**Kick-off: floor-mounted six-axis industrial robot arm**

Our customers are integrators who build handling cells around casting machines and machine tools. They want an arm that lifts a part out of one machine, turns with it and sets it down in the next. They buy on uptime and service as much as on price, so this is a middle-priced product. Plan for 600 arms a year.

**What it must do**
- Carry 45 kg at the tool face, gripper mount included. The load's centre may lie 120 mm ahead of the face and 150 mm off its axis. The forearm carries another 35 kg of customer equipment.
- Reach 2,030 mm from the base axis to the wrist centre.
- Turn a full circle at the base, with no dead sector. The wrist bends at least 100° each way, and both roll axes turn at least 300° each way.
- Move at 120°/s or more at base and elbow, 90°/s at the shoulder and 200°/s at each wrist axis.
- Repeat within ±0.2 mm.

**Limits and surroundings**
- Mass up to 1,100 kg. The feet stay within a 1,000 mm square and are held by M20 anchors.
- Coolant splash, oil mist and chips around the hand.
- The tool face is ISO 9409-1-100-6-M8. Supply a removable gripper mount with room for the customer's own holes.
- A separate cabinet, fed with three-phase 400 V, connects through one power cable and one data cable at the rear of the base.

**Safety and service**
- Every axis holds its load when power fails.
- Following ISO 10218-1, base, shoulder and elbow need mechanical stops that hold the loaded arm at full speed.
- A fitter must be able to exchange the hand end without opening the forearm, and to find the zero of every axis again on site.

Processes and suppliers are open.

**Design reasoning**

**What the load asks of each axis**

The payload weighs 45 × 9.81 = 441 N. From the A5 axis to the tool face I allow 170 mm, so the load's centre lies √(290² + 150²) = 326 mm from that axis and asks 144 Nm. About A6 it asks 441 × 0.15 = 66 Nm.

For the reach I place the shoulder 350 mm ahead of the base axis, make the link 850 mm long, and set the wrist centre 820 mm ahead of the elbow and 145 mm above it. Stretched, that is 350 + 850 + 833 = 2,033 mm. Payload and forearm load then ask 441 × 2.01 + 343 × 1.08 = 1,260 Nm of the shoulder, before the arm's own weight. The elbow sees 441 × 1.16 = 512 Nm from the payload.

**Wrist motors behind the elbow**

Motors at the wrist would save shafts and gears. But the three weigh 14.6 kg, and 820 mm ahead of the elbow they would add 143 × 0.82 = 117 Nm to A3. They would also put cables across a joint that rolls ±350°. I mount them on the forearm's rear wall, where they offset a little of the load, and no cable passes the forearm.

Three concentric shafts carry the drives forward: a 35 mm tube for A4, a 22 mm tube for A5 and a 12 mm shaft for A6. Zerol mitre gears and toothed belts take A5 and A6 on through the wrist. The price is many small parts and two oil-filled gear chambers.

**Motors and reducers**

| Axis | Motor | Ratio | Rated torque at rest | Speed |
|---|---|---|---|---|
| A1 | 4 kW | 129 | 2,400 Nm | 140°/s |
| A2 | 4 kW | 171 | 3,200 Nm | 102°/s |
| A3 | 2.5 kW | 129 | 1,200 Nm | 140°/s |
| A4 | 1 kW | 69, after a 28:40 belt | 225 Nm | 260°/s |
| A5 | 1 kW | 100 | 178 Nm | 245°/s |
| A6 | 0.85 kW | 50 | 99 Nm | 320°/s |

A1 to A4 use cycloidal reducers, which stand shock. A5 and A6 use strain-wave units, which fit into the small head; there the reducer limits the torque, not the motor. Each reducer is the last stage of its train and brings its own output bearing. That of A4 takes 1,500 Nm of tilting, against an estimated 970 Nm at A3's peak.

A spring balancer would relieve A2, but it adds pivots and a wearing part. I leave it out, so A2 has little reserve at full stretch: 3,200 − 1,260 = 1,940 Nm for the arm's own weight.

**One hollow link on one side**

A fork round the forearm would be stiffer, but its second leg would stand where the elbow motor sits, and it would add mass. One closed box, 245 mm deep with 12 mm walls, resists twisting and takes the conduit inside. It is 400 mm wide at the shoulder and about 254 mm below the head.

Link, forearm, wrist body and head are A356-T6. The same walls in iron would weigh 2.6 times as much, and A2 would have to lift them. No motor has to lift base or column, so they are ductile iron, which is stiff and cheap.

**A full turn that still ends at a stop**

With a fixed pin at 220 mm radius, the 44 mm dog and the 36 mm pin take 2 × 10.4° out of the circle and leave 339°. So the pin stands on a loose block that the dog pushes along a curved track, 16° each way. That gives ±185°, with the stop about half a degree beyond.

At each end a block of aluminium foam, 50 × 46 mm in section, crushes at 20 MPa: 46 kN over 48 mm takes 2.2 kJ. At 140°/s the payload, forearm load, elbow drive and A1 rotor alone bring about 0.72 + 0.21 + 0.27 + 0.26 = 1.5 kJ. A block serves for one hit and drops out when one screw is drawn.

Two foam buffers inside the shoulder housing stop A2: 39 kN × 35 mm = 1.4 kJ each. The A3 buffers take 25 kN × 24 mm = 600 J. Two small polyurethane buffers stop A5 at teaching speed only.

**Cables round the base and up the arm**

The A1 motor's input gear is 50 mm across and fills the reducer's 52 mm bore, so nothing can pass up the centre. A hollow drive would need an offset motor and another gear stage. Instead the harness lies in a 1,740 mm loop round the base's neck, in a hose that slides on polypropylene. A conduit then runs up inside the link and swings over to the forearm in a wide arc.

Each motor has one power cable and one resolver cable, both screened. A board in the column reads all six resolvers, so a single data cable leaves the base beside the power cable.

**Making 600 a year**

High-pressure die-casting tools for pieces this large would not pay back at this volume. Base, column, link, forearm, wrist body and head are sand-cast and then milled. The belt box and the two belt covers per arm are open shapes and suit gravity dies. Sheet covers, lids and glides are laser-cut; shafts and sleeves are turned.

Casting asks for draft and for 3 mm of stock on machined faces. Reducer seats are H7. Those over 100 mm are circle-milled, measured and recut to size.

**Keeping coolant out and oil in**

Lip seals close the turning joints, O-rings the gear chambers, and FKM gaskets the belt covers. The mitre gears run in oil, with a filler and a drain on both wrist body and head.

**Assembly and service**

The column, with the A1 reducer in it, is lowered on to the base and bolted from below. The link follows with its A2 reducer, then the forearm, built up on the bench.

The wrist is a unit of its own. Six M8 screws hold it, two 12 mm pins guide it, and the A6 shaft slides into a keyed muff, so the forearm stays closed. The long bearing sleeve goes in afterwards, because the muff is turned to its key through that bore.

Every axis has a gauge with a sprung pin over a notch. A probe screwed on to it finds zero.

**Check against the brief**

- Payload: met at rest in the wrist, with 144 of 178 Nm at A5 and of 225 Nm at A4, to which the head's own weight adds an estimated 10 to 15 Nm, and 66 of 99 Nm at A6. The gripper mount weighs about 8.5 kg of the 45. At full stretch 1,940 Nm at A2 and about 610 Nm at A3 remain for the arm's own weight, which has still to be summed. If that is too much for A2, it needs the balancer or a larger motor. Holding full stretch at A2 is to be tested, by motor temperature.
- Reach: met, 2,033 mm for 2,030.
- Travel: met. Base 370° for 360°, bend ±120° for ±100°, rolls ±350° for ±300°.
- Speeds: met by motor speed and ratio, with 140, 102, 140 and at least 245°/s for 120, 90, 120 and 200°/s.
- Repeatability: to be tested.
- Mass: met, 910 of 1,100 kg.
- Feet: met, 900 of 1,000 mm across the pads, with eight holes for M20 anchors.
- Tool face, gripper mount and the two cable connections: met, with six M8 on a 100 mm circle, 70 mm of free plate beside the flange, and one power and one data socket at the rear.
- Splash, oil mist and chips: to be tested.
- Holding without power: met by a brake in each motor. A2 holds 43 × 171 = 7,350 Nm, above its rated 3,200 Nm, A3 22 × 129 = 2,840 Nm and each wrist axis at least 6 × 50 = 300 Nm.
- Stops: missed at A2 and A3, not shown at A1. The A1 blocks take 2.2 kJ, which beyond the 1.5 kJ summed above leaves 0.7 kJ for the castings, the wrist and the other drives. Their share must be summed before the test, and the blocks enlarged if it is more. At A3 the conduit's spout clears the link for only 22 mm of the stroke on one side, or 550 J, against an estimated 510 J. A2 is the thinnest: the stretched arm and its motor bring an estimated 0.9 kJ, and the fall adds up to about 0.5 kJ while the buffer crushes, which uses up its 1.4 kJ. Before release the buffers of A2 and A3 must crush at a higher force, or a loaded arm could break through a stop and hit someone. Foam of 25 MPa would take 49 kN × 35 mm = 1.7 kJ at A2 and 31 kN × 22 mm = 680 J at A3. But it would also bend the shoulder housing's 15 mm wall with 49 kN × 32 mm = 1.6 kNm, and the forearm's 11 mm flank with 31 kN × 35 mm = 1.1 kNm. Whether these walls and the link's seats for the buffers bear that, or how much thicker they must be, has still to be worked out. The model doesn't have this change yet: its buffers still crush at 39 kN at A2 and 25 kN at A3.
- Exchange of the hand end and zeroing on site: met by the layout, with six screws reached from outside and six gauges.
- Cost: not costed.

Weak spots that stay open: near the ends of A1 the hose bends on about 70 mm, where 96 mm is usual. Near the ends of A2 and A3 the conduit flexes as on about 90 mm, where 208 mm is usual, so it is a wearing part. Both need wider bends, or a hose and conduit rated for these radii, before release. The shoulder buffers can be seen and changed only with A2 at 19° or 50° from upright.

design.py (build123d, millimetres) builds the pieces and their assembly, and ends with product, the parts list, where each made piece names the folder of its shop programs. Its other words: bodies: what moves as one, the first standing still; joins: how the copies of a body hold; joints: a tree, each at 0 in the pose drawn; stops: copies that meet at the end of a range; couples: gears, screws, belts and cables; followers: pushed along until they touch; springs: their two ends; order: each copy with the way it comes from, and how far; show: about six seconds of the product at work; stands: false if it is held, hung or bolted down; mounted: what a wall, door or bench holds; pushed: stays until it is moved on; carries: the load of its use; yearly: how many are made in a year; spec: the ratings, loads, sizes and flows of such a product; drives: what moves each axis; tools: tool points with their payload; harnesses: wires and cables with their ends, holds and runs, cut to length; tolerances: datums, sizes and fits that matter, by piece. Part 1 of 6:

FILE: design.py
"""Six-axis industrial arm of the 30 to 45 kg class, floor-mounted, with an in-line wrist."""
from collections import namedtuple
from functools import cache
from math import acos, asin, atan2, cos, degrees, hypot, pi, radians, sin, sqrt, tan

from build123d import *


# ---------------------------------------------------------------- kinds of size
X, Y, Z = Vector(1, 0, 0), Vector(0, 1, 0), Vector(0, 0, 1)

# Holes enter the metal at the plane, against its normal. tap: length of thread; sink: a counterbore's
# diameter and depth; lead: how far metal stands above the plane.
Holes = namedtuple("Holes", "plane spots d depth tap sink ream through lead", defaults=(0, None, False, False, 0))
# A machined round recess or face, with its floor on the plane; inner: the diameter that is open beforehand; ramp: length of an O-ring's lead-in.
Seat = namedtuple("Seat", "plane d height inner fit ramp", defaults=(0, False, 0))
# A machined face within an outline, with its floor on the plane.
Flat = namedtuple("Flat", "plane corners height")
BoltCircle = namedtuple("BoltCircle", "count d thread first")
Motor = namedtuple("Motor", "side corner flange stator brake resolver spigot bolts hole shaft shaft_length key rotor")
Reducer = namedtuple("Reducer", "length nose output body flange flange_from flange_to case_bolts output_bolts bore race o_ring hub", defaults=(0,))
Bearing = namedtuple("Bearing", "bore outside width")
Pulley = namedtuple("Pulley", "teeth bore key nose bearing")
BlockClamp = namedtuple("BlockClamp", "size rise bore screw")
Gland = namedtuple("Gland", "thread flats holes")
# A mitre gear's shaft in its sleeve, with the gear's apex on the plane; extra: how much longer it is than the others.
Cartridge = namedtuple("Cartridge", "plane sleeve shaft gear extra", defaults=(0,))


def facing(origin, way, across=None):
    """The plane at origin whose normal is way."""
    return Plane(origin, across or (Y if abs(Vector(way).X) > 0.99 else X), way)


def at_spot(plane, spot, height=0):
    return Plane(plane.from_local_coords((*spot, height)), plane.x_dir, plane.z_dir)


def backward(plane, offset=0):
    """The plane at that offset, looking the other way."""
    return Plane(plane.offset(offset).origin, plane.x_dir, -plane.z_dir)


def seen_from(frame, plane):
    return Plane(frame.location.inverse() * plane.location)


def polar(r, angle):
    return (r * cos(radians(angle)), r * sin(radians(angle)))


def swung(corners, angle):
    """Corners or spots turned about the origin."""
    c, s = polar(1, angle)
    return [(u * c - v * s, u * s + v * c, *r) for u, v, *r in corners]


def radial(centre, r, angle):
    """The plane that looks outward from a level cross axis, so many degrees above forward."""
    way = Vector(cos(radians(angle)), 0, sin(radians(angle)))
    return facing(centre + way * r, way, Y)


def ring_of(bolts):
    return [polar(bolts.d / 2, bolts.first + 360 * k / bolts.count) for k in range(bolts.count)]


def grid(us, vs):
    return [(u, v) for u in us for v in vs]


def oblong(u0, u1, v0, v1, r=0):
    return [(u0, v0, r), (u1, v0, r), (u1, v1, r), (u0, v1, r)]


def centred(size, r=0, at=(0, 0)):
    return oblong(at[0] - size[0] / 2, at[0] + size[0] / 2, at[1] - size[1] / 2, at[1] + size[1] / 2, r)


def hexagon(flats):
    return [polar(flats / sqrt(3), 60 * k) for k in range(6)]


def sector(r0, r1, a0, a1, corner=0):
    """Corners of a ring sector; rounded corners lie beyond its angles."""
    def end(r, a, way):
        return (*(p + q for p, q in zip(polar(r, a), polar(corner, a + 90 * way))), corner)

    def arc(r):
        count = 1 + int((a1 - a0) // 180)
        half = (a1 - a0) / count / 2
        return [(*polar(r / cos(radians(half)), a0 + (2 * k + 1) * half), r) for k in range(count)]

    return [end(r0, a0, -1), end(r1, a0, -1), *arc(r1), end(r1, a1, 1), end(r0, a1, 1), *reversed(arc(r0))]


# ---------------------------------------------------------------- axes
PAD = 20
SHOULDER_HEIGHT, SHOULDER_OFFSET = 815, 350
LINK, ELBOW_RISE, FOREARM, HAND = 850, 145, 820, 170
SHOULDER = Vector(SHOULDER_OFFSET, 0, PAD + SHOULDER_HEIGHT)
ELBOW = SHOULDER + Z * LINK
WRIST = ELBOW + Vector(FOREARM, 0, ELBOW_RISE)
# Ranges from the home pose: link upright, forearm level.
RANGE = {"A1": [-185, 185], "A2": [-45, 125], "A3": [-210, 68], "A4": [-350, 350], "A5": [-120, 120], "A6": [-350, 350]}
RATIO = {"A1": 129, "A2": 171, "A3": 129, "A4": 69, "A5": 100, "A6": 50}  # of the reducers

# ---------------------------------------------------------------- standards
STOCK = 3  # on every cast face that is machined
DRAFT, LUG_DRAFT, SHUT_OFF_DRAFT = 2, 1.5, 5
PITCH = {3: 0.5, 4: 0.7, 5: 0.8, 6: 1, 8: 1.25, 10: 1.5, 12: 1.75, 16: 2, 20: 2.5}
CLEAR = {3: 3.4, 4: 4.5, 5: 5.5, 6: 6.6, 8: 9, 10: 11, 12: 13.5, 16: 17.5, 20: 22}  # ISO 273 medium
CAP_HEAD = {3: 5.5, 4: 7, 5: 8.5, 6: 10, 8: 13, 10: 16, 12: 18, 16: 24}  # ISO 4762
CAP_KEY = {3: 2.5, 4: 3, 5: 4, 6: 5, 8: 6, 10: 8, 12: 10, 16: 14}
WASHER = {5: (5.3, 10, 1), 8: (8.4, 16, 1.6), 10: (10.5, 20, 2), 20: (21, 37, 3)}  # ISO 7089, 300 HV
BONDED_SEAL = (8.7, 16, 1)
E_CLIP = (3.2, 7, 0.6)  # DIN 6799
BUTTON_KEY = {4: 2.5, 5: 3, 6: 4, 8: 5}
COUNTERSINK = 2.24  # ISO 10642, in diameters
OIL_PLUG_LENGTH = 10
KEY_SEAT = {4: 2.5, 6: 3.5, 10: 5}  # DIN 6885: depth in the shaft by the key's width
TUBE_KEY_SEAT = 2  # shallower, so that 1 mm of wall stays
KEY_HEIGHT = {4: 4, 6: 6, 10: 8}
KEY_PLAY = 0.3
# The second of two dowels is a diamond pin; its narrow lands leave it free by 0.09 each way along the line between them
DIAMOND_PIN, DIAMOND_PLAY = (6, 24, 11, 1), 0.03  # diameter, length, nose and land
DIAMOND_COLLAR, DIAMOND_RECESS = (9, 2), (10, 2.1)  # the belt box's pin has a collar, which is shut in under the box
DRILL_POINT = 118
BEARING = {"6802": Bearing(15, 24, 5), "6901": Bearing(12, 24, 6), "6201": Bearing(12, 32, 10), "6804": Bearing(20, 32, 7),
           "6004": Bearing(20, 42, 12), "6006": Bearing(30, 55, 13), "6911": Bearing(55, 80, 13)}
# Ball bearings have C3 clearance; a ring that turns is pressed (m5, N7), and one that may stand still slides (g6, H7)
PRESS, PUSH, END_PLAY = 0.01, 0.01, 0.05
FLOAT = 1  # room for a floating bearing, as the forearm grows more than its shafts when warm
LARGEST_BORED, PILOT_PLAY = 100, 0.02  # larger pilots are circle-milled to the middle of H7
RAMP_ANGLE = 30
GASKET, GASKET_FITTED = 1.5, 1.25

# ---------------------------------------------------------------- zeroing gauges
# The probe screws on a gauge and presses its sprung pin down; the axis is at zero where the pin sinks deepest into the notch
GAUGE_THREAD, GAUGE_STUD, GAUGE_FLATS, GAUGE_COLLAR, GAUGE_HEAD, GAUGE_SPOT_FACE = 10, 16, 14, 6, 16, (22, 2)
PROBE_THREAD, PROBE_PITCH, GAUGE_CAP_GRIP = 12, 1, 0.6
GAUGE_RELIEFS = [(7.7, -2.5, 0), (10.4, GAUGE_COLLAR, GAUGE_COLLAR + 2)]  # diameter, from, to
GAUGE_PIN_D, GAUGE_PIN_TOP, GAUGE_PIN_TIP, GAUGE_BORE, GAUGE_ROOM_D, GAUGE_ROOM_FLOOR = 4, 14.5, 0.5, 4.02, 8, 2
GAUGE_SPRING = {"wire": 0.5, "outer": 6, "active_coils": 5, "free_length": 13, "fitted_length": 10}
GAUGE_CLIPS = (-GAUGE_STUD - E_CLIP[2], GAUGE_ROOM_FLOOR + GAUGE_SPRING["fitted_length"])
GAUGE_GROOVES = [(E_CLIP[0], z, z + E_CLIP[2] + 0.05) for z in GAUGE_CLIPS]
GAUGE_REACH, GAUGE_LONG_REACH, GAUGE_GAP = 36, 100, 2.5  # from a gauge's seat, and from its pin at rest, to the notched face
NOTCH_D, NOTCH_LAND = 8, 0.2
GAUGE_STROKE = GAUGE_GAP + NOTCH_LAND + (NOTCH_D - GAUGE_PIN_TIP) / 2 / tan(radians(DRILL_POINT / 2))
PIN_GUIDE, PIN_GUIDE_END = (7, 12), 62  # DIN 179, for the long pins


def gauge_holes(name, plane, wall=0, lead=0):
    """Spot face and thread for a gauge, through the wall; without a wall, they lead on to the seat of a pin guide."""
    face = GAUGE_SPOT_FACE[1]
    seat = Holes(plane.offset(face), [(0, 0)], GAUGE_THREAD, face + (wall or 24), face + (wall or 19), GAUGE_SPOT_FACE, through=bool(wall), lead=lead)
    return {f"{name} gauge": seat} | ({} if wall else {f"{name} guide": Holes(plane, [(0, 0)], PIN_GUIDE[0], PIN_GUIDE_END, ream=True, through=True)})


def notch(gauge, reach=GAUGE_REACH):
    """The cone that a drill's point leaves under a gauge."""
    return Holes(gauge.offset(GAUGE_GAP - reach), [(0, 0)], NOTCH_D, GAUGE_GAP + NOTCH_LAND)


# ---------------------------------------------------------------- bought drives
MAIN_MOTOR = Motor(155, 46, 14, 215, 50, 45, 130, BoltCircle(4, 165, 10, 45), 11, 32, 58, 10, 84)
ELBOW_MOTOR = MAIN_MOTOR._replace(stator=150)
WRIST_MOTOR = Motor(96, 28, 10, 112, 33, 30, 80, BoltCircle(4, 100, 5, 45), 5.5, 19, 28, 6, 48)
SHORT_MOTOR = WRIST_MOTOR._replace(stator=78, brake=24, resolver=18, rotor=56)  # for A6, with tooth-wound coils
SHORT_BRAKE_D, SHORT_RESOLVER_D = 76, 52  # its brake and resolver sit in round covers
MOTOR_SHIFT = 3  # slots in its flange let a wrist motor slide so far each way, to take its belt and to tension it
SPIGOT_HEIGHT, ROTOR_END, CENTRE_THREAD, RUNNING, THROUGH_BOLT_SEAT = 3, 25, 28, 0.03, 116
SOCKET_RISE, SOCKET_SPACING, SOCKET_REACH, SOCKET_D = 24, 32, 30, 25  # M23 sockets
TOP_SOCKETS, TOP_SOCKET_SWING = {-1: 63, 1: 25}, 30  # one behind the other on the short motor, turned so far from its far side toward the flange
MAIN_REDUCER = Reducer(140, 8, 280, 328, 370, 58, 88, BoltCircle(16, 348, 12, 11.25), BoltCircle(12, 210, 16, 15), 52, 18, (323, 3))
ELBOW_REDUCER = Reducer(102, 26, 256, 296, 350, 70, 88, BoltCircle(24, 324, 10, 7.5), BoltCircle(30, 232, 10, 6), 52, 14, (291, 3))
ROLL_REDUCER = Reducer(68, 6, 130, 144, 170, 18, 30, BoltCircle(16, 158, 6, 11.25), BoltCircle(12, 100, 8, 15), 46, 9, None)
# Size 32 cup units, 62 long over the wave generator's hub.
HAND_REDUCER = Reducer(57, 3, 90, 110, 130, 8, 18, BoltCircle(16, 120, 5, 11.25), BoltCircle(8, 46, 8, 22.5), 24, 10, (107, 2), 5)
SWING_REDUCER = HAND_REDUCER._replace(output_bolts=BoltCircle(8, 60, 8, 22.5))
INPUT_CAM = {ROLL_REDUCER: (58, 27, 47), SWING_REDUCER: (80, 40, 53), HAND_REDUCER: (80, 40, 53)}  # diameter, from, to
INPUT_FROM, SWING_HUB_DEPTH, HAND_HUB_LENGTH = 4, 32, 32  # the A5 hub's bore is blind, which keeps the head's oil in
HAND_PILOT, BACK_COVER = (32, 3), 2
MOTOR_GAP = 35  # from a main reducer's back to its motor's flange
INPUT_GEAR_D, INPUT_GEAR_REACH, INPUT_GEAR_END = 50, 50, 13
O_RING, PILOT_RING_AT = (135, 3), 5
GROOVE_WIDTH, GROOVE_DEPTH = 4, 2.4  # in a face, for a 3 mm cord
OUTPUT_RINGS = {"Inner output seal": (177, 3), "Outer output seal": (247, 3)}  # on both sides of the through bolts of A2
DRAIN_R, DRAIN_D, DRAIN_RING, DRAIN_RECESS = 90, 8, (14, 2), (18, 1.5)  # through the output of A1
SHAFT_SEAL = {"Flange seal": (115, 130, 12), "Sleeve shaft seal": (17, 28, 7), "Tube seal": (22, 35, 7), "Inner shaft seal": (12, 16, 3), "Trunnion seal": (60, 85, 8)}
LIP_RAMP = (0.7, 2)  # rise and length of the cone that leads a track under its lip
MITRE_MODULE, MITRE_TEETH, MITRE_FACE, MITRE_HUB, MITRE_BACK = 2, 24, 10, 36, 40
MITRE_CURVE = 1.2  # ground Zerol teeth, bowed by so many degrees: they bear 10 m/s in oil, and never draw a gear into its mate
MITRE_BACKLASH, SHIM = 0.07, 0.5  # of a pair, with the shafts pushed inward; each gear's shim is chosen at assembly to give it
MITRE_SCREW_AT = 33

# ---------------------------------------------------------------- base
DRUM_D, DRUM_WALL, DRUM_FROM, DRUM_TO = 730, 2, 95, 441
DRUM_NOTCH_ANGLE, DRUM_NOTCH_Z = 13, 272  # for the connector box
RIM_Z, DECK_Z, NECK_Z, A1_Z, NECK_HOLE_D = 91, 122, 434, 430, 146
BELL = [(NECK_HOLE_D / 2, NECK_Z + STOCK), (166, NECK_Z + STOCK), (175, DECK_Z, 60), (357, DECK_Z), (358, RIM_Z), (336, RIM_Z),
        (331, 106), (157, 108, 75), (148, 392, 12), (NECK_HOLE_D / 2, 392)]
DRAIN = facing((167, 0, 412), X)
FOOT_ANGLES = (0, 90, 180, 270)
FOOT_Z, FOOT_BOLT, FOOT_BOLT_R, FOOT_PIN = 52, 105, 402, 20
FOOT_SOLE = [(-205, -270, 10), (-205, -385, 10), (-152, -392, 10), (-140, -442, 25), (140, -442, 25), (152, -392, 10), (205, -385, 10), (205, -270, 10),
             (110, -322, 200), (-110, -322, 200)]
FOOT_WALL = [(-202, -274, 8), (-202, -382, 18), (-148, -386, 12), (-144, -338, 20), (0, -366, 380), (144, -338, 20), (148, -386, 12), (202, -382, 18),
             (202, -274, 8), (110, -325, 200), (-110, -325, 200)]
PAD_OUTLINE = oblong(-210, 210, -450, -310)
PAD_ANCHORS = grid((-180, 180), (-422,))
FOOT_BOLTS = grid((-FOOT_BOLT, FOOT_BOLT), (-FOOT_BOLT_R,))
INLET = facing((-385, 0, 190), -X, -Y)  # the connector box at the rear
INLET_HALF_WIDTH, INLET_HALF_HEIGHT, INLET_DEPTH, INLET_WALL, INLET_PLATE = 78, 80, 64, 16, 4
INLET_BOX = oblong(-INLET_HALF_WIDTH, INLET_HALF_WIDTH, -INLET_HALF_HEIGHT, INLET_HALF_HEIGHT, 10)
INLET_ROOM = oblong(INLET_WALL - INLET_HALF_WIDTH, INLET_HALF_WIDTH - INLET_WALL, INLET_WALL - INLET_HALF_HEIGHT, INLET_HALF_HEIGHT - INLET_WALL, 10)
INLET_FLOOR, INLET_COVER = INLET.offset(-INLET_DEPTH), INLET.offset(GASKET_FITTED)
DATA_GROMMET = (16, 7.2)  # hole and bore
# Split EMC glands seal each cable and press a spring all round its bared screen; the toothed nut bites into a bare face. The holes for a bundle are drawn as one
MOTOR_GLAND, BOARD_GLAND = Gland(40, 46, [((0, 0), 31)]), Gland(50, 57, [((0, 9), 18), ((-12, -6), 7.5), ((0, -12), 7.5), ((12, -6), 7.5)])
GLAND_PITCH, GLAND_WALL, GLAND_NUT, GLAND_HEAD = 1.5, 14, 5, 26
# The blocks' pockets are open below: with a drum guard off a block is seen, and it drops out when the screw under it is drawn
TRACK_R, TRACK_WIDTH, TRACK_DEPTH, TRACK_Z, SHELF_R, SHELF_Z = 220, 56, 45, 400, 280, 340
SLIDER_HALF_ANGLE, SLIDER_PLAY, SLIDER_NOSE_D, SLIDER_HEIGHT = 16, 0.15, 36, 87
DOG_D, DOG_LENGTH, DOG_RECESS = 44, 62, 30
TRACK_BUFFER, TRACK_BUFFER_RECESS, TRACK_BUFFER_GIVE = (50, 80, 46), 1.2, 13  # width, length and height; it gives so many degrees
SLIDER_TRAVEL = round(RANGE["A1"][1] + 1 - 180 + 2 * degrees(asin((DOG_D + SLIDER_NOSE_D) / (4 * TRACK_R))))
TRACK_HALF_ANGLE = SLIDER_TRAVEL + SLIDER_HALF_ANGLE + degrees(asin(TRACK_BUFFER[1] / 2 / TRACK_R))  # to the middle of each block
TRACK_BLOCK, TRACK_POCKET = (centred([side + play for side in TRACK_BUFFER], 11, (TRACK_R - 1, 0)) for play in (0, 2 * SLIDER_PLAY))
TRACK_ENDS = [facing(Z * (TRACK_Z - TRACK_DEPTH - TRACK_BUFFER_RECESS), Z, (*polar(-1, s * TRACK_HALF_ANGLE), 0)) for s in (-1, 1)]
TRACK = sector(TRACK_R - TRACK_WIDTH / 2, TRACK_R + TRACK_WIDTH / 2, 177 - TRACK_HALF_ANGLE, 183 + TRACK_HALF_ANGLE, 11)
TRACK_SHELF, TRACK_FENCE = sector(156, SHELF_R, 113, 237, 10), sector(271, 279, 113, 237, 3)  # the fence keeps the cable loop out of the dog's way
TRACK_LID, TRACK_LID_OUTLINE = 10, sector(170, 269, 124, 236, 8)
A1_GAUGE = facing((*polar(244.5, 115), TRACK_Z + TRACK_LID + GAUGE_LONG_REACH), Z)  # its pin passes between the slider's nose and the lid's screws
LOOP_R, LOOP_CLAMP_ANGLES = 324, (125, 125, 215, 255)  # the first clamp is on the base, the others are under the column
# A hose holder, and DIN 3015-1 groups 4 and 3; the two halves of each are drawn as one
LOOP_CLAMP, BRANCH_CLAMP, MOTOR_CLAMP = BlockClamp((72, 30, 60), 30, 47.5, 29), BlockClamp((59, 30, 42), 21, 28, 20), BlockClamp((50, 30, 36), 18, 25, 16.5)
# The loop runs in a hose, and on polypropylene: a tray on the deck, a liner round neck, shelf and fence, and a pad on the connector box
LOOP_HOSE, GLIDE = 36, 4
TRAY, TRAY_SPOTS = sector(262, 356, -135, 117, 6), [polar(SHELF_R - 5.5, a) for a in range(-129, 112, 40)]  # its screws' heads keep the liner round
TRAY_SLEEVE = (6.4, 8)  # a steel sleeve takes each screw's preload
GLIDE_PAD, GLIDE_PAD_FACE = sector(292, 360, 164, 196, 6), Plane.XY.offset(INLET.origin.Z + INLET_HALF_HEIGHT)
LINER_FROM, LINER_TO, LINER_SEAM_ANGLE, LINER_NOTCH_ANGLE, LINER_NOTCH_Z = DECK_Z + GLIDE, 446, 0.2, 62, 334
LINER_WINDOW = centred((50, 80), 12, (0, DRAIN.origin.Z - 26))  # before the drain plug
# Two screws close the liner's seam; two long ones reach on under the foam blocks.
LINER_SCREW_ANGLES, LINER_SCREW_Z = [s * (180 - a) for a in (4, TRACK_HALF_ANGLE) for s in (1, -1)], TRACK_ENDS[0].origin.Z - 3
LINER_SCREWS = [facing((*polar(SHELF_R, a), LINER_SCREW_Z), (*polar(1, a), 0), Z) for a in LINER_SCREW_ANGLES]
MOTOR_SOCKET_AT, MOTOR_SOCKET, MOTOR_SOCKET_CUTOUT, MOTOR_SOCKET_SCREWS = (-24, 0), (44, 114, 29), (36, 86), grid((-16, 16), (-51.5, 51.5))  # size 16 B
DATA_SOCKET_AT, DATA_SOCKET_HOLE, DATA_SOCKET_SCREWS = (34, 0), 20, grid((-12.5, 12.5), (-12.5, 12.5))  # M23
SOCKET_INSERT = 10
# Earth screws in the connector box and on its plate, and one outside on the rear foot for the cell's bonding conductor
EARTH_AT, PLATE_EARTH_AT, FOOT_EARTH_AT = (34, -42), (40, -40), (-FOOT_BOLT_R, -52)
EARTH_BLOCK_AT, EARTH_BLOCK, EARTH_BLOCK_FOOT, EARTH_BLOCK_SCREWS, EARTH_PITCH = (14, 44), (62, 20, 20), (84, 20, 4), grid((-36.5, 36.5), (0,)), 6.2
EARTH_WASHER = (6.4, 11, 1.5)  # DIN 6798, with the thickness of the wire's lug


def all_feet(spots):
    return [spot for a in FOOT_ANGLES for spot in swung(spots, a)]


def clamp_spots(k):
    return [polar(LOOP_R + side * (LOOP_CLAMP if k < 2 else BRANCH_CLAMP).screw, LOOP_CLAMP_ANGLES[k]) for side in (-1, 1)]


DRUM_SCREW_Z, DRUM_SCREW_ANGLES, DRUM_SEAM_ANGLE, DRUM_SLOT = 109, (6, 56, 106, 156), 0.15, 9
DRUM_PAD = oblong(345, 368, -13, 13, 3)  # at each screw and under the hose holder, milled back to leave a ledge for the guard
DRUM_SCREWS = [side * a for side in (1, -1) for a in DRUM_SCREW_ANGLES]
DRUM_PADS = [*DRUM_SCREWS, LOOP_CLAMP_ANGLES[0]]
BASE_HOLES = {
    "feet": Holes(Plane.XY.offset(FOOT_Z), all_feet(FOOT_BOLTS), CLEAR[20], FOOT_Z - PAD, sink=(44, 4.5), through=True),
    "pins": Holes(Plane.XY.offset(FOOT_Z), all_feet([(0, -FOOT_BOLT_R)]), FOOT_PIN, FOOT_Z - PAD, ream=True, through=True),
    "reducer": Holes(facing((0, 0, 395), -Z), ring_of(MAIN_REDUCER.output_bolts), CLEAR[16], 35, through=True),
    "track": Holes(Plane.XY.offset(TRACK_Z), [polar(TRACK_R + r, 180 + a) for r, a in grid((-38, 38), range(-49, 50, 14))], 8, 21, 17),
    "notch": notch(A1_GAUGE, GAUGE_LONG_REACH),
    "drain": Holes(Plane.XY.offset(A1_Z), [(DRAIN_R, 0)], DRAIN_D, A1_Z - DRAIN.origin.Z, sink=DRAIN_RECESS),
    "drain plug": Holes(DRAIN, [(0, 0)], 12, DRAIN.origin.X - DRAIN_R + 6, 16, sink=(20, 2)),
    "cable clamp": Holes(Plane.XY.offset(DECK_Z), clamp_spots(0), 6, 12, 10.5),
    "earth": Holes(INLET_FLOOR, [EARTH_AT], 6, 12, 10.5, sink=(20, 2)),
    "foot earth": Holes(Plane.XY.offset(FOOT_Z), [FOOT_EARTH_AT], 6, 16, 13, sink=(20, 2)),
    "earth block": Holes(at_spot(INLET_FLOOR, EARTH_BLOCK_AT), EARTH_BLOCK_SCREWS, 4, 11.5, 9.5),
    "tray": Holes(Plane.XY.offset(DECK_Z), TRAY_SPOTS, 6, 12, 10.5),
    "glide pad": Holes(GLIDE_PAD_FACE, grid((-335,), (-50, 50)), 6, 12, 10.5),
    **{f"liner {k}": Holes(plane, [(0, 0)], 6, 14, 11) for k, plane in enumerate(LINER_SCREWS[:2])},
    **{f"block {k}": Holes(plane, [(0, 0)], CLEAR[6], 22) for k, plane in enumerate(LINER_SCREWS[2:])},
    **{f"block thread {k}": Holes(plane.offset(-22), [(0, 0)], 6, 14, 14, through=True) for k, plane in enumerate(LINER_SCREWS[2:])},
    "data grommet": Holes(INLET_FLOOR, [DATA_SOCKET_AT], DATA_GROMMET[0], INLET_WALL, through=True),
    "inlet": Holes(INLET, grid((-70, 70), (-60, 60)), 6, 16, 13),
    **{f"drum {a}": Holes(facing((*polar(DRUM_D / 2 - DRUM_WALL, a), DRUM_SCREW_Z), (*polar(1, a), 0), Z), [(0, 0)], 6, 16, 12) for a in DRUM_SCREWS},
}
BASE_SEATS = [Seat(Plane.XY.offset(NECK_Z), 340, STOCK, NECK_HOLE_D - 4), Seat(Plane.XY.offset(A1_Z), MAIN_REDUCER.output, NECK_Z - A1_Z, NECK_HOLE_D - 4, True),
              Seat(A1_GAUGE.offset(-GAUGE_LONG_REACH), 30, STOCK),
              Seat(at_spot(INLET_FLOOR, MOTOR_SOCKET_AT, -INLET_WALL - 1), MOTOR_GLAND.thread + 0.4, INLET_WALL + 1),
              Seat(at_spot(INLET_FLOOR, MOTOR_SOCKET_AT, GLAND_WALL - INLET_WALL), MOTOR_GLAND.flats + 12, INLET_WALL - GLAND_WALL, MOTOR_GLAND.thread - 4)]
BASE_SCREW_SEAT = Seat(BASE_HOLES["reducer"].plane, 240, STOCK, NECK_HOLE_D - 4)
BASE_FLATS = [*(Flat(facing((0, 0, PAD), -Z, (*polar(1, a), 0)), oblong(-208, 208, 266, 446), STOCK) for a in FOOT_ANGLES),
              Flat(Plane.XY.offset(TRACK_Z), sector(169, 270, 122, 241, 11), STOCK), Flat(Plane.XY.offset(TRACK_Z - TRACK_DEPTH), TRACK, TRACK_DEPTH),
              *(Flat(end.offset(SHELF_Z - 1 - end.origin.Z), TRACK_POCKET, TRACK_Z - SHELF_Z + 1) for end in TRACK_ENDS),
              *(Flat(Plane.XY.offset(DRUM_FROM), sector(DRUM_D / 2 - DRUM_WALL, DRUM_D / 2 + 24, a - 2.2, a + 2.2, 11), DECK_Z - DRUM_FROM) for a in DRUM_PADS),
              Flat(INLET, oblong(-86, 86, -86, 86, 11), STOCK)]

# ---------------------------------------------------------------- conduit clamps
CONDUIT_BORE, CONDUIT_D, CABLE_WAY = 45, 59, 46
CUFF_D, CUFF_SQUEEZE, CUFF_COLLAR_D, CUFF_COLLAR = 66, 0.6, 74, 14  # a rubber cuff lines each clamp, and leads the conduit out through a trumpet
CLAMP_SIDE, CLAMP_LENGTH, CLAMP_GAP, CLAMP_CORNER = 100, 36, 1, 14
CLAMP_FIXING, CLAMP_CROSS, CLAMP_EAR = (20, 40), 43, (32, 20)
CLAMP_SPOTS = grid((-CLAMP_FIXING[0], CLAMP_FIXING[0]), (-CLAMP_FIXING[1], CLAMP_FIXING[1]))
# On the forearm the cuff sits in a slit tube that a hose clip draws shut; the tube is TIG-welded to a flange with two ears.
SPOUT_WALL, SPOUT_LENGTH, SPOUT_SLIT = 2, 116, (4, 22)
SPOUT_D = CUFF_D + 2 * SPOUT_WALL
SPOUT_FLANGE, SPOUT_FLANGE_D, SPOUT_EAR_D, SPOUT_BOLTS = 6, 78, 18, BoltCircle(2, 88, 6, -35)
HOSE_CLIP, HOSE_CLIP_AT, HOSE_CLIP_TURN = (0.8, 12), 102, 175  # DIN 3017

# ---------------------------------------------------------------- column
PLATE_FROM, PLATE_WEB, PLATE_PARTING, PLATE_TO, PLATE_R = 445, 459, 467, 475, 401
PLATE = [(0, PLATE_WEB), (364, PLATE_WEB), (374, PLATE_FROM), (PLATE_R - 6, PLATE_FROM), (PLATE_R, PLATE_PARTING), (PLATE_R - 0.5, PLATE_TO, 5), (0, PLATE_TO)]
PLATE_TONGUE = [(-285, -262), (-470, -172, 50), (-505, -100, 60), (-505, 70, 60), (-330, 205), (-290, 0)]
RIM_CENTRE, PLATE_COVER_R = -55, (350, 442)
RIM_STRIP, RIM_STRIP_Z, COVER_LUG = sector(PLATE_R - 12, PLATE_R + 4, -54, -33, 3), (458, 472), oblong(-50, -14, -434, -380, 6)
PLATFORM, PLATFORM_Z = [(-384, -110), *((u + RIM_CENTRE, v, r) for u, v, r in sector(0, PLATE_COVER_R[0] - 3, -156, -66, 12)[1:4]), (100, -110)], 490
PLATFORM_PAD, PLATFORM_PAD_Z = [(-75, -322, 8), (88, -300, 8), (88, -240, 8), (-75, -262, 8)], 514
A1_MOTOR_Z = A1_Z + MAIN_REDUCER.length + MOTOR_GAP
MOTOR_RELIEF = 5  # the shoulder housing is flattened so far clear of that motor
GEAR_CONE = [(0, 470), (274, 470), (258, PLATE_TO + 10), (180, A1_MOTOR_Z - 6, 25), (102, A1_MOTOR_Z - 6), (98, A1_MOTOR_Z + STOCK), (0, A1_MOTOR_Z + STOCK)]
GEAR_MOUTH = [(0, PLATE_FROM), (262, PLATE_FROM), (199, 539), (193, 539), (192, 512), (0, 512)]
HOUSING_R, HOUSING_FAR_R, HOUSING_WALL, HOUSING_NEAR, HOUSING_FAR = 265, 280, 15, -120, 150
A2_Y = -100  # output face of the shoulder reducer
A2_MOTOR_Y = A2_Y + MAIN_REDUCER.length + MOTOR_GAP
A2_WALL_Y = A2_MOTOR_Y - 13
HOUSING_LEG = [(118, 468), (372, 468), (372, 500, 40), (552, 668), (350, 835), (118, 720)]
LEG_POCKET = [(134, 482, 10), (335, 482, 10), (470, 612, 10), (300, 700, 10), (134, 700, 10)]
RIB_COUNT, RIB_WALL = 8, 11  # on the motor side
RIB = [(98, 10), (264, 10), (272, HOUSING_FAR - 8), (245, HOUSING_FAR - 8, 20), (120, A2_MOTOR_Y - 3), (98, A2_MOTOR_Y - 3)]
HOUSING_LUGS = [(57, 266, [(0, -92), (11, -92, 8), (26, 90, 16), (0, 90)]), (-29, 274, [(0, -105), (17, -105, 14), (30, -40, 60), (33, 85, 14), (0, 85)])]
REAR_BOX, REAR_BOX_FAR = [(-488, 468), (-150, 468), (-150, 775, 10), (-492, 808, 40)], 70
REAR_POCKET, REAR_WALL, BOARD_FLOOR = [(-476, 476, 12), (-162, 476, 12), (-162, 764, 12), (-480, 795, 30)], 13, 16
REAR_RIDGE = oblong(-491, -452, 782, 810, 6)
SIDE_WALL, SIDE_WALL_THICK = [(-170, 468), (130, 468), (130, 700), (106, 752), (-170, 776)], 16
LUG_AT, LUG_D, LUG_BORE, LUG_FROM, LUG_TO = (-472, 748), 124, 44, -146, -52
BOARD_FACE = facing((0, -132, 0), -Y)
BOARD_COVER, BOARD_COVER_THICK = [(-468, 496, 12), (-255, 496, 12), (-165, 622, 20), (-110, 632, 12), (-110, 696, 12), (-402, 696, 20), (-468, 672, 12)], 4
BOARD_GASKET, BOARD_COVER_FACE = 1.5, BOARD_FACE.offset(WASHER[5][2])  # foam, squeezed down to the washers under the cover
BOARD_FRAME = [(u, max(v, 501), r) for u, v, r in BOARD_COVER]  # clear of the platform
BOARD_POCKET, BOARD_POCKET_DEPTH = [(-450, 514, 12), (-264, 514, 12), (-178, 634, 12), (-178, 678, 12), (-400, 678, 12), (-450, 660, 12)], 72
BOARD_SIZE, BOARD_THICK, BOARD_SPACER = (116, 136), 1.6, 10
BOARD = facing((-386, BOARD_FACE.origin.Y + BOARD_POCKET_DEPTH - BOARD_SPACER, 588), -Y)
BOARD_SPOTS = grid((-53,), (-63, 0, 63)) + grid((35,), (-63, -21, 21, 63))
BOARD_SOCKETS = [42 - 17.4 * k for k in range(6)] + [57.9, -59.5]  # Micro-Fit headers J1 to J8 along the front edge
BOARD_PEGS = grid((53.42,), [y + side for y in BOARD_SOCKETS[:6] for side in (2.34, -2.36)] + BOARD_SOCKETS[6:])
BOARD_INLET = (-222, 636)
GROMMET_HOLE, GROMMET_LIP, GROMMET_BARB = 50, 4, 1.5
ARM_GROMMET_BORE = 28  # a split grommet; its eight holes are drawn as one
BOARD_BACK = backward(at_spot(BOARD_FACE, BOARD_INLET), -BOARD_POCKET_DEPTH - BOARD_FLOOR)
PROBE_SOCKET_AT, PROBE_SOCKET, PROBE_SOCKET_SCREWS, PROBE_SOCKET_HOLE = (-268, 574), (44, 92, 56), grid((0,), (-39, 39)), 28
BLIND_PLUGS, BLIND_PLUG_D = [(-420, 552), (-222, 652)], 20
CONE_CLAMP = facing((-120, 118, A1_MOTOR_Z - 3), Z, Y)  # for the cables of the A1 and A2 motors
PEDESTAL = facing((168, -275, 528), (12, -5, 21), (0, -21, -5))
PEDESTAL_RIB, PEDESTAL_RIB_Z = [(150, -230), (215, -250), (300, -110), (150, -110)], 504
CABLE_SLOT = [(-355, -35, 25), (-284, -35, 25), (-284, 165, 25), (-430, 165), (-480, 120), (-355, 120, 15)]  # L-shaped, open to the rim
SLOT_COVER, SLOT_COVER_THICK = [(-455, 78, 8), (-282, 78, 8), (-258, 150, 20), (-258, 200, 8), (-335, 200, 20), (-455, 112, 8)], 3
PLATE_COVER_THICK = 6
PLATE_COVER = [(u + RIM_CENTRE, v, r) for u, v, r in sector(*PLATE_COVER_R, -156, -66, 6)]
DOG_BOSS, DOG_BOSS_HALF = [(190.5, PLATE_FROM), (254, PLATE_FROM), (254, 478), (205, 541), (190.5, 541)], 45
# Inside the shoulder housing the link's heel carries two crash buffers, each good for 1.4 kJ in 35 mm at 39 kN; two degrees past each end of A2
# one of them meets a cast stop squarely. Each stands on a shoe with one screw, and is seen and drawn out through a hatch on the motor side
HEEL_ANGLE, CRASH_R, CRASH_Y, CRASH_SPREAD, CRASH_BUFFER = HOUSING_LUGS[0][0], 218, -57, 18.5, (50, 60, 8, 5)
SHOE, SHOE_LENGTH, SHOE_SCREW_AT = (60, 30, 6), 45, 19  # a length of bright steel angle
SHOULDER_STOP, SHOULDER_STOP_Y = [(194, CRASH_BUFFER[1] / 2), (257, CRASH_BUFFER[1] / 2), (247, 80), (225, 80), (194, 56)], (-88, 4)
SHOULDER_STOPS = [swung([(u, s * v) for u, v in SHOULDER_STOP], HEEL_ANGLE + s * (CRASH_SPREAD + 2) - end) for s, end in zip((1, -1), RANGE["A2"])]
HATCH_ANGLE, HATCH_Y, HATCH_LID_THICK = 180 / RIB_COUNT, 24, 3  # the front buffer stands before it with A2 at 19 degrees, the rear one at 50
HATCH_FACE = facing(SHOULDER + Y * HATCH_Y, Y, radial(SHOULDER, 0, HATCH_ANGLE).z_dir)
HATCH, HATCH_PAD = oblong(195, 253, -50, 50, 6), sector(192, 263, -HATCH_ANGLE, HATCH_ANGLE)
HATCH_LID = [(196, -68, 5), *sector(0, 258, -17.5, 17.5, 5)[1:4], (196, 68, 5)]

A1_PLANE = Plane.XY.offset(A1_Z)
A2_AXIS = facing(SHOULDER, Y)
A2_PLANE = A2_AXIS.offset(A2_Y)
A2_GAUGE = radial(SHOULDER - Y * 40, 281, HEEL_ANGLE)


def case_seats(plane, unit, clear_d, depth, inner):
    """Shoulder and pilot bore for the case of a reducer whose output face lies on the plane."""
    return [Seat(backward(plane, unit.flange_to), clear_d, depth, unit.body - 4 * STOCK),
            Seat(backward(plane, unit.length + 2), unit.body, unit.length + 2 - unit.flange_to, inner, True, unit.o_ring[1] if unit.o_ring else 0)]


INPUT_WAY = MAIN_MOTOR.spigot - 2 * STOCK


def motor_seats(plane, face_d):
    """Face for a main motor whose flange lies on the plane, and the bore for its spigot, which is cut from behind together with the reducer's pilot."""
    return [Seat(plane, face_d, STOCK, INPUT_WAY - 4), Seat(backward(plane, STOCK + 1), MAIN_MOTOR.spigot + PILOT_PLAY, MOTOR_GAP + STOCK - 1, INPUT_WAY - 4)]


COLUMN_HOLES = {
    "A1 case": Holes(backward(A1_PLANE, MAIN_REDUCER.flange_to), ring_of(MAIN_REDUCER.case_bolts), 12, 29, 23),
    "A1 motor": Holes(Plane.XY.offset(A1_MOTOR_Z), ring_of(MAIN_MOTOR.bolts), 10, 24, 19),
    "A2 case": Holes(A2_AXIS.offset(A2_WALL_Y), ring_of(MAIN_REDUCER.case_bolts), CLEAR[12], 74, sink=(22, 2), through=True),
    "A2 motor": Holes(A2_AXIS.offset(A2_MOTOR_Y), ring_of(MAIN_MOTOR.bolts), 10, 24, 19),
    "dog": Holes(facing((TRACK_R, 0, PLATE_FROM + DOG_RECESS), -Z), [(0, 0)], 16, 35, 29),
    "clamp": Holes(PEDESTAL, CLAMP_SPOTS, 6, 17, 13),
    "board cover": Holes(BOARD_FACE, [(-458, 509), (-262, 508), (-125, 645), (-125, 686), (-290, 687), (-459, 664)], 5, 14, 11),
    "plate cover": Holes(Plane.XY.offset(PLATE_TO), [(-384, -178), (-149, -352), (41, -357)], 6, 13, 11.5),
    "slot cover": Holes(Plane.XY.offset(PLATE_TO), [(-372, 98), (-331, 186)], 6, 16, 12),
    "cable clamps": Holes(facing(Z * PLATE_WEB, -Z), [(u, -v) for k in (1, 2, 3) for u, v in clamp_spots(k)], 6, 12, 10.5),
    "cone clamp": Holes(CONE_CLAMP, grid((-MOTOR_CLAMP.screw, MOTOR_CLAMP.screw), (0,)), 6, 16, 12),
    "board": Holes(BOARD.offset(-BOARD_SPACER), BOARD_SPOTS, 3, 10, 8),
    "A1 oil": Holes(Plane.XY.offset(A1_MOTOR_Z - 6), [polar(135, a) for a in (100, 160)], 12, 23, 23, sink=(20, 1), through=True),
    "A2 oil": Holes(A2_AXIS.offset(A2_WALL_Y), [polar(135, a) for a in (-67.5, 112.5)], 12, 16, 16, sink=(22, 1), through=True),
    "platform": Holes(Plane.XY.offset(PLATFORM_Z), [(-269, -248), (-170, -205)], 16, 22, 17),
    "platform pins": Holes(Plane.XY.offset(PLATFORM_Z), [(-236, -252), (-218, -204)], 8, 16),
    "lug": Holes(Plane.XY.offset(LUG_AT[1] + LUG_D / 2), [(-464, -70)], 10, 22, 17),
    "hatch": Holes(HATCH_FACE, grid((219,), (-63, 63)), 6, 16, 12),
    "rim": Holes(backward(A2_AXIS, HOUSING_NEAR), [polar(HOUSING_R - 8, -22)], 6, 12),
    **gauge_holes("A1", A1_GAUGE, lead=12), **gauge_holes("A2", A2_GAUGE, 28, 2),
}
COLUMN_CORED = [*case_seats(A1_PLANE, MAIN_REDUCER, 380, 73, 310), *case_seats(A2_PLANE, MAIN_REDUCER, 380, STOCK, 310)]
COLUMN_SEATS = [*motor_seats(COLUMN_HOLES["A1 motor"].plane, 202), *motor_seats(COLUMN_HOLES["A2 motor"].plane, 214),
                Seat(COLUMN_HOLES["dog"].plane, DOG_D, DOG_RECESS, 0, True),
                Seat(backward(BOARD_BACK, -GLAND_WALL), BOARD_GLAND.flats + 11, BOARD_FLOOR - GLAND_WALL + 1, BOARD_GLAND.thread - 4)]
COLUMN_FLATS = [Flat(BOARD_FACE, [(-480, 500, 11), (-244, 500, 11), (-160, 615, 11), (-98, 624, 11), (-98, 706, 11), (-404, 706, 11), (-440, 683, 11), (-480, 678, 11)], STOCK),
                Flat(PEDESTAL, oblong(-62, 62, -62, 62, 11), STOCK)]

# ---------------------------------------------------------------- link, about the shoulder axis
LINK_OUTER, LINK_PARTING, LINK_INNER, LINK_WALL = -395, -315, -150, 12
# Height, and half-widths of the outer face, at the parting and of the inner face.
LINK_HEEL = [(-170, 60, 114, 106), (-127, 85, 158, 150), (-85, 102, 183, 174), (-42, 112, 197, 187)]
LINK_ROWS = [(0, 116, 200, 190), (630, 54, 127, 116), (LINK - 20, 68, 146, 140)]
LINK_CORNERS = (26, 16, 26)
HEAD_R, HEAD_OUTER, HEAD_SEAT, HEAD_INNER, HEAD_RECESS = 152, -262, -232, -118, 270
A3_Y = -140  # output face of the elbow reducer
HEAD_SCOOP = [(-410, 618), (-372, 648, 150), (-305, 735, 300), (HEAD_OUTER - 1, 835, 200), (HEAD_OUTER - 1, 1020), (-410, 1020)]
FOOT_SCOOP = [(-410, 36), (-335, 18, 200), (-250, -52, 400), (-160, -150, 40), (-158, -260), (-410, -260)]
FOOT_R, FOOT_FACE, FOOT_BACK = 245, -124, -96
LINK_FOOT = [(0, FOOT_BACK + STOCK), (FOOT_R - 1, FOOT_BACK + STOCK, 3), (FOOT_R, FOOT_FACE, 4), (209, FOOT_FACE, 14), (178, -240), (0, -240)]
DOME = [(0, -150), (165, -150), (150, -195, 60), (70, -240, 130), (0, -240)]
DOME_ROOM = [(0, -80), (80, -80), (80, -151), (131, -151, 6), (139, -189, 30), (67, -229, 120), (0, -229)]
FOOT_GROOVE = [(158, -80), (194, -80), (190, -143, 8), (162, -143, 8)]
WINDOW_Z, WINDOW, DARK_PLATE, DARK_PLATE_THICK = 422, (96, 108), (120, 132), 1.5
LABEL_PAD = [(-100, 52, 6), (100, 52, 6), (90, 166, 6), (-90, 166, 6)]
SADDLE_Z, SADDLE_SCREW, SADDLE_BOSS_D, SADDLE_BOSS = (262, 327), 42, 26, 4
# A bracket on those four bosses holds the saddle near the inner wall and leans it that way. So the conduit lies in a bow on each side of it,
# which takes up the slack of A2 and the swing of A3
SADDLE, SADDLE_INSERT, SADDLE_AT, SADDLE_LEAN = BlockClamp((96, 30, 86), 46, CONDUIT_D, 39), 16, Vector(-15, -225, 240), 27
SADDLE_SEAT = facing(SADDLE_AT - X * SADDLE.rise, X, (0, *polar(1, -SADDLE_LEAN)))
BRACKET_THICK, BRACKET_BEND, BRACKET_MARGIN = 6, 8, 12
BRACKET_FOOT, BRACKET_LEG = facing(Y * (LINK_OUTER + LINK_WALL), -Y), Plane.YZ.offset(SADDLE_SEAT.origin.X - BRACKET_THICK)
BRACKET_Z = (SADDLE_Z[0] - BRACKET_MARGIN, SADDLE_Z[1] + BRACKET_MARGIN)
BRACKET_ARM = [(-296, BRACKET_Z[0], 40), (-188, 198, 8), (-171, 233, 8), (-340, BRACKET_Z[1], 30)]
STRIP_R, STRIP_ANGLES, STRIP_THICK = (205, 245), (-98, -38), 38  # for the stop block with which a cell narrows the range of A2; that block is left out
STRIP_FACE = facing((0, FOOT_FACE + 1, 0), -Y)
STRIP_SPOTS = [polar(sum(STRIP_R) / 2, a) for a in (-86, -74, -62, -50)]
BUFFER_D, BUFFER_LENGTH, BUFFER_STUD = 40, 40, 14
# Under its skin each elbow buffer is a crash element that takes 600 J in 24 mm at 25 kN
ELBOW_STOP_R, ELBOW_STOP_Y, ELBOW_STOP_ANGLE = 228, -120, 24
ELBOW_BLOCK_END = ELBOW_STOP_Y + BUFFER_D / 2 + 2
HEAD_PAD, HEAD_PAD_OUTLINE = radial(Vector(0, -216, LINK), HEAD_R, -17), oblong(-32, 32, -13, 13, 8)
HEEL_TO, NOTCH_PAD = -28, 13
HEEL = [spot for s in (1, -1) for spot in swung([(CRASH_R + side * CRASH_BUFFER[0] / 2, -s * (CRASH_BUFFER[1] / 2 + SHOE[2] - STOCK)) for side in (s, -s)],
                                                HEEL_ANGLE + s * CRASH_SPREAD)]
A3_AXIS = facing(Z * LINK, Y)
A3_GAUGE = facing((0, -24, -195), Y)  # about the elbow axis, in a boss under the gear barrel that no stop loads


def tangential(centre, r, angle, sense):
    """The plane that looks along a circle round a level cross axis."""
    return radial(radial(centre, r, angle).origin, 0, angle + 90 * sense)


ELBOW_STOPS = [tangential(Vector(0, ELBOW_STOP_Y, LINK), ELBOW_STOP_R, s * ELBOW_STOP_ANGLE - 90, s).offset(-BUFFER_LENGTH) for s in (1, -1)]
HEEL_STOPS = [tangential(Y * CRASH_Y, CRASH_R, HEEL_ANGLE + s * CRASH_SPREAD, s).offset(-CRASH_BUFFER[1] / 2) for s in (1, -1)]
# A shoe's frame lies in its inside corner: x runs along the heel's end toward the buffer, and z away from that end.
SHOES = [facing(stop.offset(-SHOE[2]).origin + Y * (HEEL_TO - CRASH_Y), Y, stop.z_dir) for stop in HEEL_STOPS]

SHOE_SCREW = [(SHOE[2] - SHOE_SCREW_AT, 0)]
A2_NOTCH, A3_NOTCH = seen_from(Plane(SHOULDER), A2_GAUGE).offset(-GAUGE_REACH), seen_from(Plane(-Z * LINK), A3_GAUGE).offset(-GAUGE_LONG_REACH)
LINK_HOLES = {
    "A2 output": Holes(facing(Y * A2_Y, Y), ring_of(MAIN_REDUCER.output_bolts), 16, 41, 37.5),
    "A3 output": Holes(backward(A3_AXIS, HEAD_SEAT), ring_of(ELBOW_REDUCER.output_bolts), CLEAR[10], A3_Y - HEAD_SEAT, through=True),
    "strip": Holes(STRIP_FACE, STRIP_SPOTS, 10, 30, 30, through=True),
    "saddles": Holes(facing((0, LINK_OUTER - SADDLE_BOSS, 0), -Y), grid((-SADDLE_SCREW, SADDLE_SCREW), SADDLE_Z), CLEAR[8], LINK_WALL + SADDLE_BOSS, sink=(16, 1), through=True),
    **{f"buffer {k}": Holes(plane, [(0, 0)], 8, 21, 17) for k, plane in enumerate(ELBOW_STOPS)},
    **{f"shoe {k}": Holes(plane, SHOE_SCREW, 8, 21, 17) for k, plane in enumerate(SHOES)},
    "extras": Holes(backward(A3_AXIS, HEAD_SEAT - STOCK), [(18, -16), (26, -39), (1, -61)], 8, 13, 13, through=True),
    "A2 notch": notch(A2_NOTCH, 0), "A3 notch": notch(A3_NOTCH, 0),
}
LINK_SEATS = [Seat(facing(Y * FOOT_BACK, Y), 330, STOCK, 156), Seat(facing(Y * A2_Y, Y), MAIN_REDUCER.output, FOOT_BACK - A2_Y, 156, True),
              Seat(A3_AXIS.offset(A3_Y), ELBOW_REDUCER.output, HEAD_INNER - A3_Y, 202, True), Seat(LINK_HOLES["A3 output"].plane, 256, STOCK, 208), Seat(A3_NOTCH, 30, STOCK)]
LINK_FLATS = [Flat(STRIP_FACE, sector(STRIP_R[0] - 1, STRIP_R[1] + 12, STRIP_ANGLES[0] - 9, STRIP_ANGLES[1] + 9, 11), 24),
              Flat(facing(A2_NOTCH.origin - Y * (NOTCH_PAD + 1), Y, A2_NOTCH.z_dir), oblong(0, 26, -28, 28, 11), 2 * NOTCH_PAD),
              Flat(facing(Y * HEEL_TO, Y, A2_NOTCH.z_dir), oblong(CRASH_R - 34, CRASH_R + 34, -56, 56, 11), STOCK),
              *(Flat(shoe.offset(SHOE[2] - SHOE[0] - 1), oblong(0, 26, -38, 38, 11), SHOE[0] - SHOE[2] + 1) for shoe in SHOES)]

# ---------------------------------------------------------------- forearm, about the elbow axis
ARM_REAR, ARM_END, ARM_FLANK, ARM_WALL, NECK_D = -196, 437, 85, 11, 190
# Station, crown, upper crease, lower crease, keel.
ARM_ROWS = [(ARM_REAR - STOCK, 243, 196, -122, -152), (-100, 243, 195, -135, -172), (0, 242, 193, -135, -178), (100, 241, 191, -95, -148),
            (200, 240, 189, -15, -76), (300, 239, 187, 64, 8), (400, 239, 186, 103, 51)]
ARM_COLLAR = [(0, 372), (ARM_FLANK - 4, 372), (NECK_D / 2, 404, 40), (NECK_D / 2, ARM_END + STOCK), (0, ARM_END + STOCK)]
ARM_BARREL = [(0, -84), (194, -84, 5), (192.5, -24, 20), (0, -24)]
A3_MOTOR_Y = A3_Y + ELBOW_REDUCER.length + MOTOR_GAP
A3_MOTOR_CUP = [(0, -30), (119, -30), (124, ARM_FLANK - 4), (0, ARM_FLANK - 4)]
A3_MOTOR_WELL = [(0, A3_MOTOR_Y + STOCK), (112, A3_MOTOR_Y + STOCK, 4), (115, ARM_FLANK + 1), (0, ARM_FLANK + 1)]
LOAD_PADS, LOAD_PAD_Z = (-165, 185), (252, 260)
ARM_CLAMP_YAW, ARM_WAY_DEPTH = 30, 74
ARM_CLAMP = facing((261, -125, 85), (*polar(1, ARM_CLAMP_YAW - 90), 0), (*polar(1, ARM_CLAMP_YAW), 0))
ARM_PAD, ARM_PAD_DEPTH, ARM_PAD_FLARE = [(-36, -38, 34), (48, -38, 12), (36, 38, 34), (-48, 38, 12)], 100, 40
ARM_RIB_ANGLE = -48  # of the rib and the fin that run down the flank to that pad
ARM_RIB, ARM_FIN = (facing((x, 0, z), radial(Vector(), 0, ARM_RIB_ANGLE + 90).z_dir, radial(Vector(), 0, ARM_RIB_ANGLE).z_dir) for x, z in ((217, 182), (196, 178)))
ARM_RIB_OUTLINE, ARM_RIB_THICK = [(0, -78), (0, -86), (78, -112, 10), (100, -112, 6), (104, -78)], 18
ARM_FIN_OUTLINE, ARM_FIN_THICK = [(0, -78), (0, -86), (62, -116, 4), (76, -116), (76, -78)], 7
# The lower stop lug is a shelf that runs out into the keel; a web behind the buffer's place and a gusset tie it to the pad.
ARM_STOP_END, ARM_WEB_THICK = 140, 10
ARM_STOP, ARM_STOP_Z, ARM_STOP_THICK = [(188, -10), (192, -ARM_STOP_END, 16), (258, -ARM_STOP_END, 16), (280, -100, 30), (312, -60, 30), (314, -10)], 18, 14
ARM_WEBS = {232: [(-78, 18), (-134, 18), (-134, 64), (-78, 64)], 278: [(-4, -7), (-104, -4, 8), (-108, 50), (-4, 50)]}
UPPER_STOP_ANGLE, UPPER_STOP = 32, oblong(191, 266, -16, 12, 8)
A4_GAUGE = facing((ARM_END + 13, NECK_D / 2 + GAUGE_REACH, ELBOW_RISE), Y)  # in an ear on the far flank
A4_EAR, EAR_HALF = [(392, 82), (ARM_END + STOCK, 82), (ARM_END + STOCK, 110), (ARM_END + 27, 110), (ARM_END + 27, 133, 2), (ARM_END - 6, 133, 8)], 13
ARM_OUTLET = facing((-150, 116, 165), -X)  # a hood on the far flank
ARM_HOOD, ARM_HOOD_ROOM = [(-150, 76), (-150, 152, 4), (-116, 152, 60), (20, 76)], [(-139, 60), (-139, 143), (-118, 143, 50), (0, 70), (0, 60)]
ARM_HOOD_PLANE, ARM_HOOD_HALF = Plane.XY.offset(ARM_OUTLET.origin.Z), 35
DUCT_WEB, DUCT_WEB_Y = oblong(ARM_REAR + 10, 120, 100, 232, 10), (24, 30)  # keeps the cables off the drive shafts
HAND_HOLE, HAND_HOLE_D = (240, 110), 80
TIE_BRIDGE = facing((178, ARM_FLANK - ARM_WALL, 102), Z)  # inside, next to the hand hole
A3_PLANE = facing(Y * A3_Y, Y)
A4_AXIS = facing(Z * ELBOW_RISE, X)
A4_X = ARM_END + ROLL_REDUCER.flange_from  # output face of the roll reducer
A4_PLANE = backward(A4_AXIS, A4_X)
ARM_BACK = facing(X * ARM_REAR, -X, -Y)
BELT_BOX_SPOTS = grid((63,), (-120, 40, 185)) + grid((-63,), (-120, -32)) + [(-40, 211)]
BELT_BOX_PINS = [(20, 211), (63, -25)]
ARM_HOLES = {
    "A3 case": Holes(backward(A3_PLANE, ELBOW_REDUCER.flange_to), ring_of(ELBOW_REDUCER.case_bolts), 10, 23, 19.5),
    "A3 motor": Holes(facing(Y * A3_MOTOR_Y, Y), ring_of(ELBOW_MOTOR.bolts), 10, 22, 19),
    "A3 oil": Holes(facing(Y * A3_MOTOR_Y, Y), grid((0,), (-94, 94)), 12, MOTOR_GAP - 2, MOTOR_GAP - 2, through=True),
    "A4 case": Holes(backward(A4_PLANE, ROLL_REDUCER.flange_to), ring_of(ROLL_REDUCER.case_bolts), 6, 19, 15),
    "belt box": Holes(ARM_BACK, BELT_BOX_SPOTS, 8, 21, 21, through=True),
    "dowel": Holes(ARM_BACK, BELT_BOX_PINS[:1], 6, 21, ream=True, through=True),
    "diamond pin": Holes(ARM_BACK, BELT_BOX_PINS[1:], DIAMOND_PIN[0], 21, sink=DIAMOND_RECESS, ream=True, through=True),
    "clamp": Holes(ARM_CLAMP, ring_of(SPOUT_BOLTS), SPOUT_BOLTS.thread, 16, 12),
    **{f"load {x}": Holes(Plane.XY.offset(z), grid((x,), (-18, 18)), 8, 16, 12) for x, z in zip(LOAD_PADS, LOAD_PAD_Z)},
    **gauge_holes("A3", A3_GAUGE), **gauge_holes("A4", A4_GAUGE, 21),
}
ARM_CORED = [*case_seats(A3_PLANE, ELBOW_REDUCER, 362, 33, INPUT_WAY - 4), *case_seats(A4_PLANE, ROLL_REDUCER, 172, 12 + STOCK, 120),
             Seat(backward(A4_AXIS, ARM_REAR + BEARING["6006"].width + FLOAT), BEARING["6006"].outside, BEARING["6006"].width + FLOAT + STOCK, 0, True)]
ARM_SEATS = [*motor_seats(ARM_HOLES["A3 motor"].plane, 214), Seat(A4_AXIS.offset(ARM_END), 212, STOCK, 160),
             Seat(backward(A4_AXIS, ARM_REAR + 19), 48, 6)]
ARM_FLATS = [Flat(ARM_BACK, oblong(-100, 100, -166, 256, 11), STOCK), Flat(ARM_CLAMP, oblong(-54, 52, -44, 44, 11), STOCK + 2)]

# ---------------------------------------------------------------- belt box and drive shafts
MOTOR_DROP = {"A6": 0, "A5": 110, "A4": 222.3}  # below the roll axis
MOTOR_BACK = {"A6": 92, "A5": 55, "A4": 33}  # motor flanges behind the forearm's rear face
MOTOR_TURN = {"A6": 90, "A5": 180, "A4": 180}  # sockets on top, or on the far side
BELT_BOX_FLANGE, BELT_BOX_HALF, BELT_BOX_WALL, BELT_BOX_BACK = 12, 51, 8, 12
BELT_BOX_FOOT = [(-76, -136, 18), (75, -136, 18), (75, 221, 30), (-76, 221, 30)]
BELT_BOX_STEPS, BELT_BOX_TOP = {"A4": -132, "A5": -18, "A6": 89}, 198
# Through a window in the far side the belts are led on to the motors' pulleys and their tension is measured.
BELT_WINDOW_FACE, BELT_WINDOW_WALL = facing(-X * 70, -X, Z), 13
BELT_WINDOW = [(13, 0, 7), (42, 0, 7), (42, 106, 7), (79, 106, 7), (79, 181, 7), (13, 181, 7)]
BELT_LID, BELT_LID_THICK = [(1, -14, 5), (54, -14, 5), (54, 93, 3), (91, 93, 5), (91, 194, 5), (1, 194, 5)], 3
# On each side of the A4 motor's pulley a port is open down to the forearm's face, so that fingers spread the belt and feel it seat.
BELT_PORT_FACES = [facing((s * BELT_BOX_HALF, ELBOW_RISE - MOTOR_DROP["A4"], 0), X * s, Z) for s in (-1, 1)]
BELT_PORT, BELT_PORT_LID, BELT_PORT_SPOTS = centred((180, 54), at=(0, BELT_PORT_FACES[0].origin.Y)), oblong(0.3, 32, -32.5, 32.5, 2), grid((27,), (-22, 22))
WRIST_MOTOR_PLANES = {axis: facing((0, ELBOW_RISE - MOTOR_DROP[axis], MOTOR_BACK[axis]), Z) for axis in ("A4", "A5", "A6")}
BELT_BOX_HOLES = {
    "foot": Holes(Plane.XY.offset(BELT_BOX_FLANGE), BELT_BOX_SPOTS, CLEAR[8], BELT_BOX_FLANGE, through=True),
    "pins": Holes(Plane.XY.offset(BELT_BOX_FLANGE), BELT_BOX_PINS, 6, BELT_BOX_FLANGE, ream=True, through=True),
    "lid": Holes(BELT_WINDOW_FACE, grid((7, 48), (-8,)) + grid((7, 85), (99, 188)), 4, 10.5, 8.5),
    **{f"port {k}": Holes(face, BELT_PORT_SPOTS, 4, 10.5, 8.5) for k, face in enumerate(BELT_PORT_FACES)},
    **{axis: Holes(plane, ring_of(WRIST_MOTOR.bolts), WRIST_MOTOR.bolts.thread, BELT_BOX_BACK, BELT_BOX_BACK, through=True)
       for axis, plane in WRIST_MOTOR_PLANES.items()},
}
BELT_BOX_SEATS = [Seat(WRIST_MOTOR_PLANES["A6"].offset(-BELT_BOX_BACK - 1), WRIST_MOTOR.spigot, BELT_BOX_BACK + 1, 0, True)]
MOTOR_SLOT_R = WRIST_MOTOR.spigot / 2 + 0.1
